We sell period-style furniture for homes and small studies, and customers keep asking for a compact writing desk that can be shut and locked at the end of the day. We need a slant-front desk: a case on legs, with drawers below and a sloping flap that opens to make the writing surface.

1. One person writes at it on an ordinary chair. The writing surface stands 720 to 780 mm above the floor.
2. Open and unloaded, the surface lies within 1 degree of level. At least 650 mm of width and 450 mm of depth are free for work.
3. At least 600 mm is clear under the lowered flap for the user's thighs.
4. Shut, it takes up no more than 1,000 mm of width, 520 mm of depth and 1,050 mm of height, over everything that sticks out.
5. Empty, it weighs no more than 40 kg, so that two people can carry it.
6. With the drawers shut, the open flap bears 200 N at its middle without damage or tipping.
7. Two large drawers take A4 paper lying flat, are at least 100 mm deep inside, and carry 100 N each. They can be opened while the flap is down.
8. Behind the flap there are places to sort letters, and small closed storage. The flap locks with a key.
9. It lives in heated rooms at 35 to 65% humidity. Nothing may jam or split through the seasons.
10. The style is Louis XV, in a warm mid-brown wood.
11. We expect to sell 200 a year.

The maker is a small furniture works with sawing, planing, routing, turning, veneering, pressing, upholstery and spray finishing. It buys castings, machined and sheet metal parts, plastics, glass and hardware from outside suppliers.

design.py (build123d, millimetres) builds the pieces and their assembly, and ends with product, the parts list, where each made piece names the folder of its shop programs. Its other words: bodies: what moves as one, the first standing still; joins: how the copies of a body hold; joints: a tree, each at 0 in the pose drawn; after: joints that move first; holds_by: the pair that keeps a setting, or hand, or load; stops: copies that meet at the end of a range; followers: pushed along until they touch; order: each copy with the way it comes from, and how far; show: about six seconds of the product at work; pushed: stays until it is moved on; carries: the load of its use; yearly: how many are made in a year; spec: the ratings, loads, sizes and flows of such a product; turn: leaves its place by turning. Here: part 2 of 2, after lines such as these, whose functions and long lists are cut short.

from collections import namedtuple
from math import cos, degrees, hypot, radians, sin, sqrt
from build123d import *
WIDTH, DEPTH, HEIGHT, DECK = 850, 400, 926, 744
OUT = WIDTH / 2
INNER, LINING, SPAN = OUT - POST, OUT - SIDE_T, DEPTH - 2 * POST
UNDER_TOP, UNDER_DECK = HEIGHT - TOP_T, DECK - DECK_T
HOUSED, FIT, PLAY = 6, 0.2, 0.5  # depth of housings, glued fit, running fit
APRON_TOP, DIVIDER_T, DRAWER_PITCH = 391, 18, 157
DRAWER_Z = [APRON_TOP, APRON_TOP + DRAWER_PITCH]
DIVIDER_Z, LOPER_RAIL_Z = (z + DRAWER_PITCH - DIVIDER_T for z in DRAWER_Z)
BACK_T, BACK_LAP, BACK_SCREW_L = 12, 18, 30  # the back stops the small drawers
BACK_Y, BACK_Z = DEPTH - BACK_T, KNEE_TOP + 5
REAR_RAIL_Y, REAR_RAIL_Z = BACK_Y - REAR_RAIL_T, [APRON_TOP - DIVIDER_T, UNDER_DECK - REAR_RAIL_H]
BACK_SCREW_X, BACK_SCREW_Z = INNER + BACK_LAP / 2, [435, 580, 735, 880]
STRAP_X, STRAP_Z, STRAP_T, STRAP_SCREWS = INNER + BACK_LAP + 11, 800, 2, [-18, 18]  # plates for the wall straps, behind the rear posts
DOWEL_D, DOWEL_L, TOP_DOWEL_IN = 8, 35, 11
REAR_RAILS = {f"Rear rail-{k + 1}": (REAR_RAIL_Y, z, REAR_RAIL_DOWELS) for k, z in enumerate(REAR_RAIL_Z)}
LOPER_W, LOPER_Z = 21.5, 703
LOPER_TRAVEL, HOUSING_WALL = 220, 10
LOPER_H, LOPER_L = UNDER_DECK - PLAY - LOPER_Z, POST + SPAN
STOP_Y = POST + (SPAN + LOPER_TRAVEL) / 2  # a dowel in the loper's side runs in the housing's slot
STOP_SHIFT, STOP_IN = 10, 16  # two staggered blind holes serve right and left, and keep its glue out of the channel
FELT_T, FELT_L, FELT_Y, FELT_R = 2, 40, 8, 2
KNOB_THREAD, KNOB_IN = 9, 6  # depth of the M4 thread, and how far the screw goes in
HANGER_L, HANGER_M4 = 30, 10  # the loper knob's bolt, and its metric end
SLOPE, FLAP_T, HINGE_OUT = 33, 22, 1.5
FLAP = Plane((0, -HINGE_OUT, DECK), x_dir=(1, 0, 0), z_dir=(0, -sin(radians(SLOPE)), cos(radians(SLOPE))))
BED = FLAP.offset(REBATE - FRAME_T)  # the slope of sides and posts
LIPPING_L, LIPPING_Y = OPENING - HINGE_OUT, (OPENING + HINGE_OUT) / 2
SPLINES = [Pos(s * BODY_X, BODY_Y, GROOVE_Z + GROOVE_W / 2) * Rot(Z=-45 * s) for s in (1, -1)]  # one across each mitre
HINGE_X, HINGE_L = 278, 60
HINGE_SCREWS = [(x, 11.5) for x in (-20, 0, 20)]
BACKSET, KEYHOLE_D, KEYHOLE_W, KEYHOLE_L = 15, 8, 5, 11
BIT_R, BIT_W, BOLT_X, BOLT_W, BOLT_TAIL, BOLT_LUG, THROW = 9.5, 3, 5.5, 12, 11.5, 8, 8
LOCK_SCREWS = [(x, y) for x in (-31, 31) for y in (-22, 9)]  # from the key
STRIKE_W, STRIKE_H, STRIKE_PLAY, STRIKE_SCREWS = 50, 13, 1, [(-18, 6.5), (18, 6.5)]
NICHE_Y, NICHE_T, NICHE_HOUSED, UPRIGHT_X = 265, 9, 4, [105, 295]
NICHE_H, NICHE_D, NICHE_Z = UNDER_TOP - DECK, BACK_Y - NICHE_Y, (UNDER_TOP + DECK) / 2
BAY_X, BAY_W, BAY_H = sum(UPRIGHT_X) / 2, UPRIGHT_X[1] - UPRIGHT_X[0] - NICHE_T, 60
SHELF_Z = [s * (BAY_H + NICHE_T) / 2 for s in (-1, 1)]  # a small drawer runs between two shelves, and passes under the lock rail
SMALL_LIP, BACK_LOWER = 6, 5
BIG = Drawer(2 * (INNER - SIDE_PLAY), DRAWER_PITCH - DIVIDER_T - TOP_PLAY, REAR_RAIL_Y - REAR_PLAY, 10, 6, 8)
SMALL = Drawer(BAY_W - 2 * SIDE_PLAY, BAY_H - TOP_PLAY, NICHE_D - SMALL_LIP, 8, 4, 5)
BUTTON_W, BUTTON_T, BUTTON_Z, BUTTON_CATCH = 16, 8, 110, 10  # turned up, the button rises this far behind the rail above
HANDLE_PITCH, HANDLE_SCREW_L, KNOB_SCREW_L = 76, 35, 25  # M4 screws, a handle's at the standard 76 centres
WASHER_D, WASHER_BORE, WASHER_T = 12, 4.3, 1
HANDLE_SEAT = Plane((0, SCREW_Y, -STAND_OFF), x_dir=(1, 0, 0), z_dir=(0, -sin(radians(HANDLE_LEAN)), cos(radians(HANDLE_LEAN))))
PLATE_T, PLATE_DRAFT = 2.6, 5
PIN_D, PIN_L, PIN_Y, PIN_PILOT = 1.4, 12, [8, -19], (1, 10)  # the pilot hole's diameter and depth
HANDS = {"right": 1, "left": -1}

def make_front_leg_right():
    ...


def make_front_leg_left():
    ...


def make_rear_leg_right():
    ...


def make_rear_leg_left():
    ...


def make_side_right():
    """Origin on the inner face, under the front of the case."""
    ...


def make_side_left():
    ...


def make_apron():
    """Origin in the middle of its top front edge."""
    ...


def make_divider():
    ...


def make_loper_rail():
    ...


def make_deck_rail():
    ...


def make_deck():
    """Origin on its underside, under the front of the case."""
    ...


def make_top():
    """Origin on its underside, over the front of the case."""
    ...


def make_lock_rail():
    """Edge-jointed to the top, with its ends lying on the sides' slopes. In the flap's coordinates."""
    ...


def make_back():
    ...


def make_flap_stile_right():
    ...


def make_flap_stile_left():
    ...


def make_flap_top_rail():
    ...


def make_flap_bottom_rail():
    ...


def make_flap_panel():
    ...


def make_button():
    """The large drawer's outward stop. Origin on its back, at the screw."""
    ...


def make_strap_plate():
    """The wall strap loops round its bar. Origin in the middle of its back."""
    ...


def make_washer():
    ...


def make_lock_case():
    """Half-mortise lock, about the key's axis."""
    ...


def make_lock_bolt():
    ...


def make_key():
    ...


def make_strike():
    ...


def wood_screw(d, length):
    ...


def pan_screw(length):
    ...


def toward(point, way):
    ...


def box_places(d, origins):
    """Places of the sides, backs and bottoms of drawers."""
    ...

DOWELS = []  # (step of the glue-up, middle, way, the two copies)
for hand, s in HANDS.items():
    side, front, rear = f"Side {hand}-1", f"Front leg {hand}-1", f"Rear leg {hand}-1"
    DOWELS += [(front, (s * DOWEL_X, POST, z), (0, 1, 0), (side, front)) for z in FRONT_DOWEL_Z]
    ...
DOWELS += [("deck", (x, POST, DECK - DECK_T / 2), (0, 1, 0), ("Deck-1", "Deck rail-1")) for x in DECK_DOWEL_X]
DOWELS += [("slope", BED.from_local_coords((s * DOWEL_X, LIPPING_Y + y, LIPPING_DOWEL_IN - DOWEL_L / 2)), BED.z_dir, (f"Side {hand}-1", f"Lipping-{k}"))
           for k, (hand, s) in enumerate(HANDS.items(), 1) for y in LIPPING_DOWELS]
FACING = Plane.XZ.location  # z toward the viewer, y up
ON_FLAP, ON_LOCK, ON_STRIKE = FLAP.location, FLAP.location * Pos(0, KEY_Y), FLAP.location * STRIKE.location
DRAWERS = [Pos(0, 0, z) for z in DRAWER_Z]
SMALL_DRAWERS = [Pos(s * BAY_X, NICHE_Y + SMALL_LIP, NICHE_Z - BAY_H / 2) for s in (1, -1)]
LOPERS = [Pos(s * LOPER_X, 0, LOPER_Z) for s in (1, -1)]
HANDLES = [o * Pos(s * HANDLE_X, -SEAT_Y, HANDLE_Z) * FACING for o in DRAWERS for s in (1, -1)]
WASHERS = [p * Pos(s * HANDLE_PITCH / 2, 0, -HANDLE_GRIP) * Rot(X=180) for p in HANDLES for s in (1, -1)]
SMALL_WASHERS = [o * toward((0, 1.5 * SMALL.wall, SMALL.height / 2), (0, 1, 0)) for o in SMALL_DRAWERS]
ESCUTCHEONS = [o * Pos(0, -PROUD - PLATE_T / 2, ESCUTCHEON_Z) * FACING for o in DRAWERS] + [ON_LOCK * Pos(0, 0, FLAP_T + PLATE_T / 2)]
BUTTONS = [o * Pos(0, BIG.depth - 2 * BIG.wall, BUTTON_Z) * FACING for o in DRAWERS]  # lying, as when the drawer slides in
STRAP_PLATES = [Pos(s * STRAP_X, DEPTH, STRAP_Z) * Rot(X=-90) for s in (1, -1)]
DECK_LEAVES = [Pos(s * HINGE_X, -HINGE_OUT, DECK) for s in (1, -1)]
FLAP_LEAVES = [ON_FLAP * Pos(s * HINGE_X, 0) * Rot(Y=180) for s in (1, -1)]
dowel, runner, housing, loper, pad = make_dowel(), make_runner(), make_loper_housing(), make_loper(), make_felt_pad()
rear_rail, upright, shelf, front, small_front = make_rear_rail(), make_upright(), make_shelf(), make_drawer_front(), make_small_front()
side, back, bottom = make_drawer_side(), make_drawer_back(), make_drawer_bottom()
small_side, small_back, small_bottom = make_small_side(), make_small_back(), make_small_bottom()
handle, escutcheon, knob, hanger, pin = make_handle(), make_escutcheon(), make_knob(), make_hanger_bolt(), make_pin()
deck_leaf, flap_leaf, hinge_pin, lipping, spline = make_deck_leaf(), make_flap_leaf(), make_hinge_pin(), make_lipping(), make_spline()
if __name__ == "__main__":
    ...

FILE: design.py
    screw, back_screw, strike_screw = wood_screw(3, 16), wood_screw(3, BACK_SCREW_L), wood_screw(2.5, 12)
    handle_screw, knob_screw, washer = pan_screw(HANDLE_SCREW_L), pan_screw(KNOB_SCREW_L), make_washer()
    button, strap_plate = make_button(), make_strap_plate()
    sides, backs, bottoms = box_places(BIG, DRAWERS)

    small_sides, small_backs, small_bottoms = box_places(SMALL, SMALL_DRAWERS)
    assembly = Compound(children=[
        Pos(OUT, 0) * make_front_leg_right(),  # Front leg right-1
        Pos(-OUT, 0) * make_front_leg_left(),  # Front leg left-1
        Pos(OUT, DEPTH) * make_rear_leg_right(),  # Rear leg right-1
        Pos(-OUT, DEPTH) * make_rear_leg_left(),  # Rear leg left-1
        Pos(LINING, 0) * make_side_right(),  # Side right-1
        Pos(-LINING, 0) * make_side_left(),  # Side left-1
        Pos(0, 0, APRON_TOP) * make_apron(),  # Apron-1
        Pos(0, 0, DIVIDER_Z) * make_divider(),  # Divider-1
        Pos(0, 0, LOPER_RAIL_Z) * make_loper_rail(),  # Loper rail-1
        Pos(0, 0, UNDER_DECK) * make_deck_rail(),  # Deck rail-1
        Pos(0, 0, UNDER_DECK) * make_deck(),  # Deck-1
        Pos(0, 0, UNDER_TOP) * make_top(),  # Top-1
        ON_FLAP * make_lock_rail(),  # Lock rail-1
        *[BED.location * Pos(s * OUT, LIPPING_Y) * Rot(Z=90 - 90 * s) * lipping for s in (1, -1)],  # Lipping
        Pos(0, DEPTH, BACK_Z) * make_back(),  # Back-1
        *[Pos(0, REAR_RAIL_Y, z) * rear_rail for z in REAR_RAIL_Z],  # Rear rail
        *[Pos(s * INNER, DEPTH / 2, z) * Rot(Z=90 - 90 * s) * runner for s in (1, -1) for z in DRAWER_Z],  # Runner
        *[Pos(s * INNER, DEPTH / 2, LOPER_Z) * Rot(Z=90 - 90 * s) * housing for s in (1, -1)],  # Loper housing
        *[toward(at, way) * Pos(0, 0, -DOWEL_L / 2) * dowel for _, at, way, _ in DOWELS],  # Dowel
        *[toward((s * BACK_SCREW_X, DEPTH, z), (0, 1, 0)) * back_screw for s in (1, -1) for z in BACK_SCREW_Z],  # Back screw
        *[p * strap_plate for p in STRAP_PLATES],  # Strap plate
        *[p * Pos(0, y, STRAP_T) * back_screw for p in STRAP_PLATES for y in STRAP_SCREWS],  # Strap screw
        *[Pos(s * x, NICHE_Y, NICHE_Z) * Rot(Y=90 - 90 * s * e) * upright for s in (1, -1) for x, e in zip(UPRIGHT_X, (1, -1))],  # Upright
        *[Pos(s * BAY_X, NICHE_Y, NICHE_Z + z) * shelf for s in (1, -1) for z in SHELF_Z],  # Shelf
        *[o * loper for o in LOPERS],  # Loper
        *[o * Pos(0, FELT_Y, LOPER_H) * pad for o in LOPERS],  # Felt pad
        *[o * toward((s * (STOP_IN - LOPER_W / 2), STOP_Y + s * STOP_SHIFT, LOPER_H / 2), (-s, 0, 0)) * dowel for o, s in zip(LOPERS, (1, -1))],  # Stop dowel
        *[o * toward((0, -KNOB_IN, LOPER_H / 2), (0, 1, 0)) * hanger for o in LOPERS],  # Hanger bolt
        *[o * Pos(0, 0, LOPER_H / 2) * FACING * knob for o in LOPERS],  # Knob
        *[o * Pos(0, -SMALL_LIP, SMALL.height / 2) * FACING * knob for o in SMALL_DRAWERS],  # Knob
        *[p * Pos(0, 0, WASHER_T) * knob_screw for p in SMALL_WASHERS],  # Knob screw
        *[o * small_front for o in SMALL_DRAWERS],  # Small front
        *[p * small_side for p in small_sides],  # Small side
        *[p * small_back for p in small_backs],  # Small back
        *[p * small_bottom for p in small_bottoms],  # Small bottom
        *[o * front for o in DRAWERS],  # Drawer front
        *[p * side for p in sides],  # Drawer side
        *[p * back for p in backs],  # Drawer back
        *[p * bottom for p in bottoms],  # Drawer bottom
        *[p * button for p in BUTTONS],  # Button
        *[p * Pos(0, 0, BUTTON_T) * screw for p in BUTTONS],  # Button screw
        *[p * HANDLE_SEAT.location.inverse() * handle for p in HANDLES],  # Handle
        *[p * Pos(0, 0, WASHER_T) * handle_screw for p in WASHERS],  # Handle screw
        *[p * washer for p in WASHERS + SMALL_WASHERS],  # Washer
        *[p * escutcheon for p in ESCUTCHEONS],  # Escutcheon
        *[p * Pos(0, y, PLATE_T / 2) * pin for p in ESCUTCHEONS for y in PIN_Y],  # Pin
        ON_FLAP * make_flap_panel(),  # Flap panel-1
        ON_FLAP * make_flap_top_rail(),  # Flap top rail-1
        ON_FLAP * make_flap_bottom_rail(),  # Flap bottom rail-1

        ON_FLAP * make_flap_stile_right(),  # Flap stile right-1
        ON_FLAP * make_flap_stile_left(),  # Flap stile left-1
        *[ON_FLAP * p * spline for p in SPLINES],  # Spline
        *[p * deck_leaf for p in DECK_LEAVES],  # Deck leaf
        *[p * flap_leaf for p in FLAP_LEAVES],  # Flap leaf
        *[p * toward((-HINGE_L / 2, 0, 0), (1, 0, 0)) * hinge_pin for p in DECK_LEAVES],  # Hinge pin
        *[p * Pos(x, y) * screw for p in DECK_LEAVES + FLAP_LEAVES for x, y in HINGE_SCREWS],  # Hinge screw
        ON_LOCK * make_lock_case(),  # Lock case-1
        ON_LOCK * make_lock_bolt(),  # Lock bolt-1
        ON_LOCK * make_key(),  # Key-1
        *[ON_LOCK * Pos(x, y) * Rot(X=180) * screw for x, y in LOCK_SCREWS],  # Lock screw
        ON_STRIKE * make_strike(),  # Strike-1
        *[ON_STRIKE * Pos(x, y) * strike_screw for x, y in STRIKE_SCREWS],  # Strike screw
    ])


def copies(name, *numbers):
    return [f"{name}-{n}" for n in numbers]


def put(names, way, travel):
    return {"put": [names] if isinstance(names, str) else names, "from": list(way), "travel": travel}


def dowels(step):
    return [f"Dowel-{k + 1}" for k, d in enumerate(DOWELS) if d[0] == step]


def group(name, first, *steps):
    return {"group": name, "steps": [{"put": [first]}, *steps]}


def slide(name, place, travel, **more):
    return {"name": name, "type": "slide", "on": "case", "moves": name, "at": list(place.position), "axis": [0, -1, 0], "range": [0, travel], **more}


RIGHT, LEFT, BEHIND, BEFORE, ABOVE, BELOW = (1, 0, 0), (-1, 0, 0), (0, 1, 0), (0, -1, 0), (0, 0, 1), (0, 0, -1)
OPEN = round(180 - SLOPE + degrees(PLAY / (LOPER_TRAVEL - FELT_Y - FELT_L)), 1)  # the flap meets the felt
LOPERS_OUT, BIG_DRAWERS = {"right loper": LOPER_TRAVEL, "left loper": LOPER_TRAVEL}, ("lower drawer", "upper drawer")
bodies, glued, built = {"case": []}, [], []

for k, (hand, s) in enumerate(HANDS.items(), 1):
    side, runners, shelves = f"Side {hand}-1", copies("Runner", 2 * k - 1, 2 * k), copies("Shelf", 2 * k - 1, 2 * k)
    legs, uprights, bar = [f"Front leg {hand}-1", f"Rear leg {hand}-1"], copies("Upright", 2 * k - 1, 2 * k), f"Loper-{k}"
    glued += [(side, other) for other in runners + legs + ["Deck-1", f"Loper housing-{k}", f"Lipping-{k}"]] + [("Deck-1", f"Loper housing-{k}")]
    glued += [(u, other) for u in uprights for other in ["Deck-1", "Top-1", *shelves]]  # to the deck at the front only
    glued += [(bar, f"Felt pad-{k}"), (bar, f"Stop dowel-{k}")]
    glued += [(f"Spline-{k}", other) for other in (f"Flap stile {hand}-1", "Flap top rail-1")]
    glued += [(f"Flap stile {hand}-1", f"Flap {other}-1") for other in ("panel", "top rail", "bottom rail")]
    bodies[f"{hand} loper"] = [f"{name}-{k}" for name in ("Loper", "Felt pad", "Stop dowel", "Hanger bolt", "Knob")]
    built += [group(f"{hand} end", side, put(runners, (-s, 0, 0), 20), put(dowels(legs[0]), BEFORE, 25), put(dowels(legs[1]), BEHIND, 25),
                    put(legs[0], BEFORE, 30), put(legs[1], BEHIND, 30)),
              group(f"{hand} bay", uprights[0], put(shelves, (s, 0, 0), 10), put(uprights[1], (s, 0, 0), 10)),
              group(f"{hand} loper", bar, put(f"Felt pad-{k}", ABOVE, 10), put(f"Hanger bolt-{k}", BEFORE, 30), put(f"Knob-{k}", BEFORE, 15))]
    big, small, four = BIG_DRAWERS[k - 1], f"{hand} small drawer", range(4 * k - 3, 4 * k + 1)
    fittings = {big: [put(f"Escutcheon-{k}", BEFORE, 10), put(copies("Pin", 2 * k - 1, 2 * k), BEFORE, 15), put(copies("Handle", 2 * k - 1, 2 * k), BEFORE, 20),
                      put(copies("Washer", *four), BEHIND, 5), put(copies("Handle screw", *four), BEHIND, 40)],
                small: [put(f"Washer-{k + 8}", BEHIND, 5), put(f"Knob screw-{k}", BEHIND, 30), put(f"Knob-{k + 2}", BEFORE, 15)]}
    # The M4 threads of knobs and handles are set with thread-locking fluid
    glued += [(f"Knob-{k}", f"Hanger bolt-{k}"), (f"Knob-{k + 2}", f"Knob screw-{k}")] + [(f"Handle-{(n + 1) // 2}", f"Handle screw-{n}") for n in four]
    for name, kind in ((big, "Drawer"), (small, "Small")):
        front, back, bottom, sides = f"{kind} front-{k}", f"{kind} back-{k}", f"{kind} bottom-{k}", copies(f"{kind} side", 2 * k - 1, 2 * k)
        steps = [*fittings[name], put(bottom, BEHIND, 15), put(back, BEHIND, 15), put(sides[0], RIGHT, 30), put(sides[1], LEFT, 30)]
        if name == big:
            steps += [put(f"Button-{k}", BEFORE, 20), put(f"Button screw-{k}", BEFORE, 30)]
        glued += [(a, b) for a in (front, back) for b in sides] + [(front, bottom)]
        bodies[name] = [front] + [c for step in steps for c in step["put"]]
        built.append(group(name, front, *steps))
glued += [("Deck-1", "Deck rail-1"), ("Deck rail-1", "Loper rail-1"), ("Deck-1", "Rear rail-2"), ("Lock rail-1", "Top-1")]
glued += [("Flap panel-1", "Flap top rail-1"), ("Flap panel-1", "Flap bottom rail-1")]
glued += [(f"Dowel-{k + 1}", copy) for k, d in enumerate(DOWELS) for copy in d[3]]
flap_steps = [put("Flap bottom rail-1", -FLAP.y_dir, 20), put("Flap stile right-1", RIGHT, 20), put("Flap stile left-1", LEFT, 20),
              put("Flap top rail-1", FLAP.y_dir, 70), put(copies("Spline", 1, 2), FLAP.y_dir, 60), put(["Lock case-1", "Lock bolt-1"], -FLAP.z_dir, 15),
              put(copies("Flap leaf", 1, 2), -FLAP.z_dir, 10),
              put(copies("Lock screw", 1, 2, 3, 4) + copies("Hinge screw", *range(7, 13)), -FLAP.z_dir, 20),
              put("Escutcheon-3", FLAP.z_dir, 10), put(copies("Pin", 5, 6), FLAP.z_dir, 15)]
bodies.update(flap=["Flap panel-1"] + [c for step in flap_steps for c in step["put"] if c != "Lock bolt-1"], bolt=["Lock bolt-1"], key=["Key-1"])
PINNED = copies("Drawer front", 1, 1, 2, 2) + ["Flap top rail-1", "Flap panel-1"]  # what each escutcheon pin is driven into
KEY_AXIS = {"at": list(ON_LOCK.position), "axis": list(FLAP.z_dir)}
KEY_FREE = 90  # the key goes in and out here, and one turn on, with the bolt thrown
KEY_TURN = [-119, 494]  # at each end its bit meets the bolt

# Show wood has its edges broken, and is stained and varnished after the glue-up; running faces are waxed
MADE = [("cherry", "cherry", ["Front leg right", "Front leg left", "Rear leg right", "Rear leg left", "Apron", "Divider", "Loper rail", "Deck rail", "Top",
                              "Flap top rail", "Flap bottom rail", "Flap stile right", "Flap stile left", "Drawer front", "Small front",
                              "Lock rail", "Lipping", "Spline", "Upright", "Shelf"]),
        ("plywood", "cherry", ["Side right", "Side left", "Deck", "Flap panel", "Back"]),  # cores sanded to thickness, then veneered in cherry
        ("plywood", "plywood", ["Drawer bottom", "Small bottom"]),
        ("beech", "cherry", ["Loper"]),  # stained; beech bears a lean on the drawn-out bar
        ("beech", "beech", ["Rear rail", "Runner", "Loper housing", "Button"]),
        ("ash", "ash", ["Drawer side", "Drawer back"]),  # bears the wear on the rails, and swells no more than the cherry fronts
        ("pine", "pine", ["Small side", "Small back"]),
        ("brass CC754S", "antique brass", ["Handle", "Escutcheon"]),  # darkened before the polish, and lacquered
        ("brass C360", "brass", ["Knob"]), ("felt", "green felt", ["Felt pad"])]
BRASS = {"material": "brass", "finish": "brass"}
LOCK, HINGE = f"half-mortise lever lock for a fall front, backset {BACKSET}", "brass butt hinge 60 x 40"

product = {
    "name": "Slant-front desk",
    "yearly": 200,
    "pieces": {
        **{name: {"folder": name.lower().replace(" ", "_"), "material": material, "finish": finish} for material, finish, names in MADE for name in names},
        **{name: {"bought": "beech dowel 8 x 35", "material": "beech", "finish": "beech"} for name in ("Dowel", "Stop dowel")},
        **{name: {"bought": f"WOOD 3x{BACK_SCREW_L}"} for name in ("Back screw", "Strap screw")},
        "Strap plate": {"bought": "steel strap plate 52 x 20", "material": "steel", "finish": "zinc steel"},
        **{name: {"bought": "WOOD 3x16", "finish": "brass"} for name in ("Hinge screw", "Lock screw", "Button screw")},
        "Strike screw": {"bought": "WOOD 2.5x12", "finish": "brass"},
        "Handle screw": {"bought": f"ISO7045 M4x{HANDLE_SCREW_L}"},
        "Knob screw": {"bought": f"ISO7045 M4x{KNOB_SCREW_L}"},
        "Washer": {"bought": "large washer ISO 7093, 4.3 x 12 x 1", "material": "steel", "finish": "zinc steel"},
        "Hanger bolt": {"bought": "hanger bolt M4 x 30", "material": "steel", "finish": "zinc steel", "threads": [
            {"male": True, "d": 4, "pitch": 0.7, "from": [0, 0, 0], "to": [0, 0, HANGER_M4]},
            {"male": True, "d": 4, "pitch": -1.8, "from": [0, 0, HANGER_M4], "to": [0, 0, HANGER_L]}]},
        "Pin": {"bought": "brass escutcheon nail 1.4 x 12", **BRASS},
        **{name: {"bought": HINGE, **BRASS} for name in ("Deck leaf", "Flap leaf", "Hinge pin")},
        **{name: {"bought": LOCK, **BRASS} for name in ("Lock case", "Lock bolt")},
        "Key": {"bought": "furniture key with beaded bow", "material": "brass", "finish": "antique brass"},
        "Strike": {"bought": "strike plate 50 x 13", **BRASS},
    },
    "bodies": bodies,
    "joins": [[a, b, "glue"] for a, b in glued]
             + [[f"Pin-{k}", wood, "press"] for k, wood in enumerate(PINNED, 1)],  # nails, hammered into pilot holes 0.4 tight
    "joints": [
        *[slide(name, place, LOPER_TRAVEL) for name, place in zip(LOPERS_OUT, LOPERS)],
        *[slide(name, place, BIG.depth, comes_out=True) for name, place in zip(BIG_DRAWERS, DRAWERS)],  # with the turn-button lying
        {"name": "flap", "type": "hinge", "on": "case", "moves": "flap", "at": list(FLAP.origin), "axis": [1, 0, 0], "range": [0, OPEN],
         "after": LOPERS_OUT, "holds_by": "hand"},  # the hand carries it both ways, for want of a stay
        *[slide(f"{hand} small drawer", place, NICHE_D, comes_out=True, after={**LOPERS_OUT, "flap": OPEN}) for hand, place in zip(HANDS, SMALL_DRAWERS)],
        {"name": "key", "type": "hinge", "on": "flap", "moves": "key", **KEY_AXIS, "range": KEY_TURN},
        {"name": "bolt", "type": "slide", "on": "flap", "moves": "bolt", "at": KEY_AXIS["at"], "axis": list(FLAP.y_dir), "range": [0, THROW],
         "holds_by": ["Lock bolt-1", "Lock case-1"]},  # the lock's sprung lever holds the bolt at both ends
    ],
    "followers": [{"joint": "bolt", "between": ["Lock bolt-1", "Key-1"], "pushed": True}],
    "stops": [
        {"joint": "flap", "at": 0, "between": ["Flap top rail-1", "Lock rail-1"]},
        {"joint": "flap", "at": OPEN, "between": ["Flap stile right-1", "Felt pad-1"]},
        *[{"joint": name, "at": at, "between": [f"Stop dowel-{k}", f"Loper housing-{k}"]} for k, name in enumerate(LOPERS_OUT, 1) for at in (0, LOPER_TRAVEL)],
        *[{"joint": name, "at": 0, "between": [f"Drawer front-{k}", "Front leg right-1"]} for k, name in enumerate(BIG_DRAWERS, 1)],
        *[{"joint": f"{hand} small drawer", "at": 0, "between": [f"Small side-{2 * k}", "Back-1"]} for k, hand in enumerate(HANDS, 1)],
        *[{"joint": "key", "at": at, "between": ["Key-1", "Lock bolt-1"]} for at in KEY_TURN],
        *[{"joint": "bolt", "at": at, "between": ["Lock bolt-1", "Lock case-1"]} for at in (0, THROW)],
    ],
    "order": [
        *built, group("deck", "Deck-1", put(dowels("deck"), BEFORE, 25), put("Deck rail-1", BEFORE, 25), put(copies("Loper housing", 1, 2), BELOW, 10)),
        group("flap", "Flap panel-1", *flap_steps), group("top", "Top-1", put("Lock rail-1", BEFORE, 10)),
        {"put": ["@left end"]}, put(dowels("left"), RIGHT, 25),
        put(["Apron-1", "Divider-1", "Loper rail-1", *REAR_RAILS], RIGHT, 70), put("@deck", RIGHT, 70),
        put(dowels("right"), RIGHT, 25), put("@right end", RIGHT, 70),
        put("@right bay", ABOVE, 180), put("@left bay", ABOVE, 180), put(dowels("top"), ABOVE, 30), put("@top", ABOVE, 40),
        put(dowels("slope"), BED.z_dir, 35), put(copies("Lipping", 1, 2), BED.z_dir, 20),
        *[put(f"@{name}", BEFORE, LOPER_L + 10) for name in LOPERS_OUT], put("Stop dowel-1", LEFT, 40), put("Stop dowel-2", RIGHT, 40),
        put("Back-1", BEHIND, 20), put(copies("Back screw", *range(1, 9)), BEHIND, 20),
        put(copies("Strap plate", 1, 2), BEHIND, 20), put(copies("Strap screw", 1, 2, 3, 4), BEHIND, 40),
        put("Strike-1", -FLAP.y_dir, 15), put(copies("Strike screw", 1, 2), -FLAP.y_dir, 20),
        put(copies("Deck leaf", 1, 2), ABOVE, 10), put(copies("Hinge screw", *range(1, 7)), ABOVE, 20),
        *[put(f"@{hand} small drawer", BEFORE, DEPTH) for hand in HANDS],
        put("@flap", FLAP.z_dir, 60), put("Hinge pin-1", RIGHT, HINGE_L + 5), put("Hinge pin-2", LEFT, HINGE_L + 5),
        {**put("Key-1", FLAP.z_dir, 35), "turn": {**KEY_AXIS, "angle": KEY_FREE}},
        put("@lower drawer", BEFORE, DEPTH), put("@upper drawer", BEFORE, DEPTH),
    ],
    "show": [{"move": {"key": KEY_FREE + 360}, "seconds": 0.8}, {"move": {"key": 0}, "seconds": 0.8}, {"move": LOPERS_OUT, "seconds": 1},
             {"move": {"flap": OPEN}, "seconds": 1.8}, {"move": {"right small drawer": 70, "left small drawer": 45}, "seconds": 1},
             {"move": {"lower drawer": 220, "upper drawer": 110}, "seconds": 1.2}],
    "carries": [{"on": ["Flap panel-1"], "newtons": 200}, {"on": ["Deck-1"], "newtons": 300},
                {"on": ["Drawer bottom-1"], "newtons": 100}, {"on": ["Drawer bottom-2"], "newtons": 100}],
    "spec": {"size": [870, 455, 930], "grams": 35000,
             "loads": [{"joint": "flap", "newtons": 200}],
             "work": [{"drive": "key", "by": "finger", "out": "bolt", "travel": THROW, "newtons": 10}]},
}
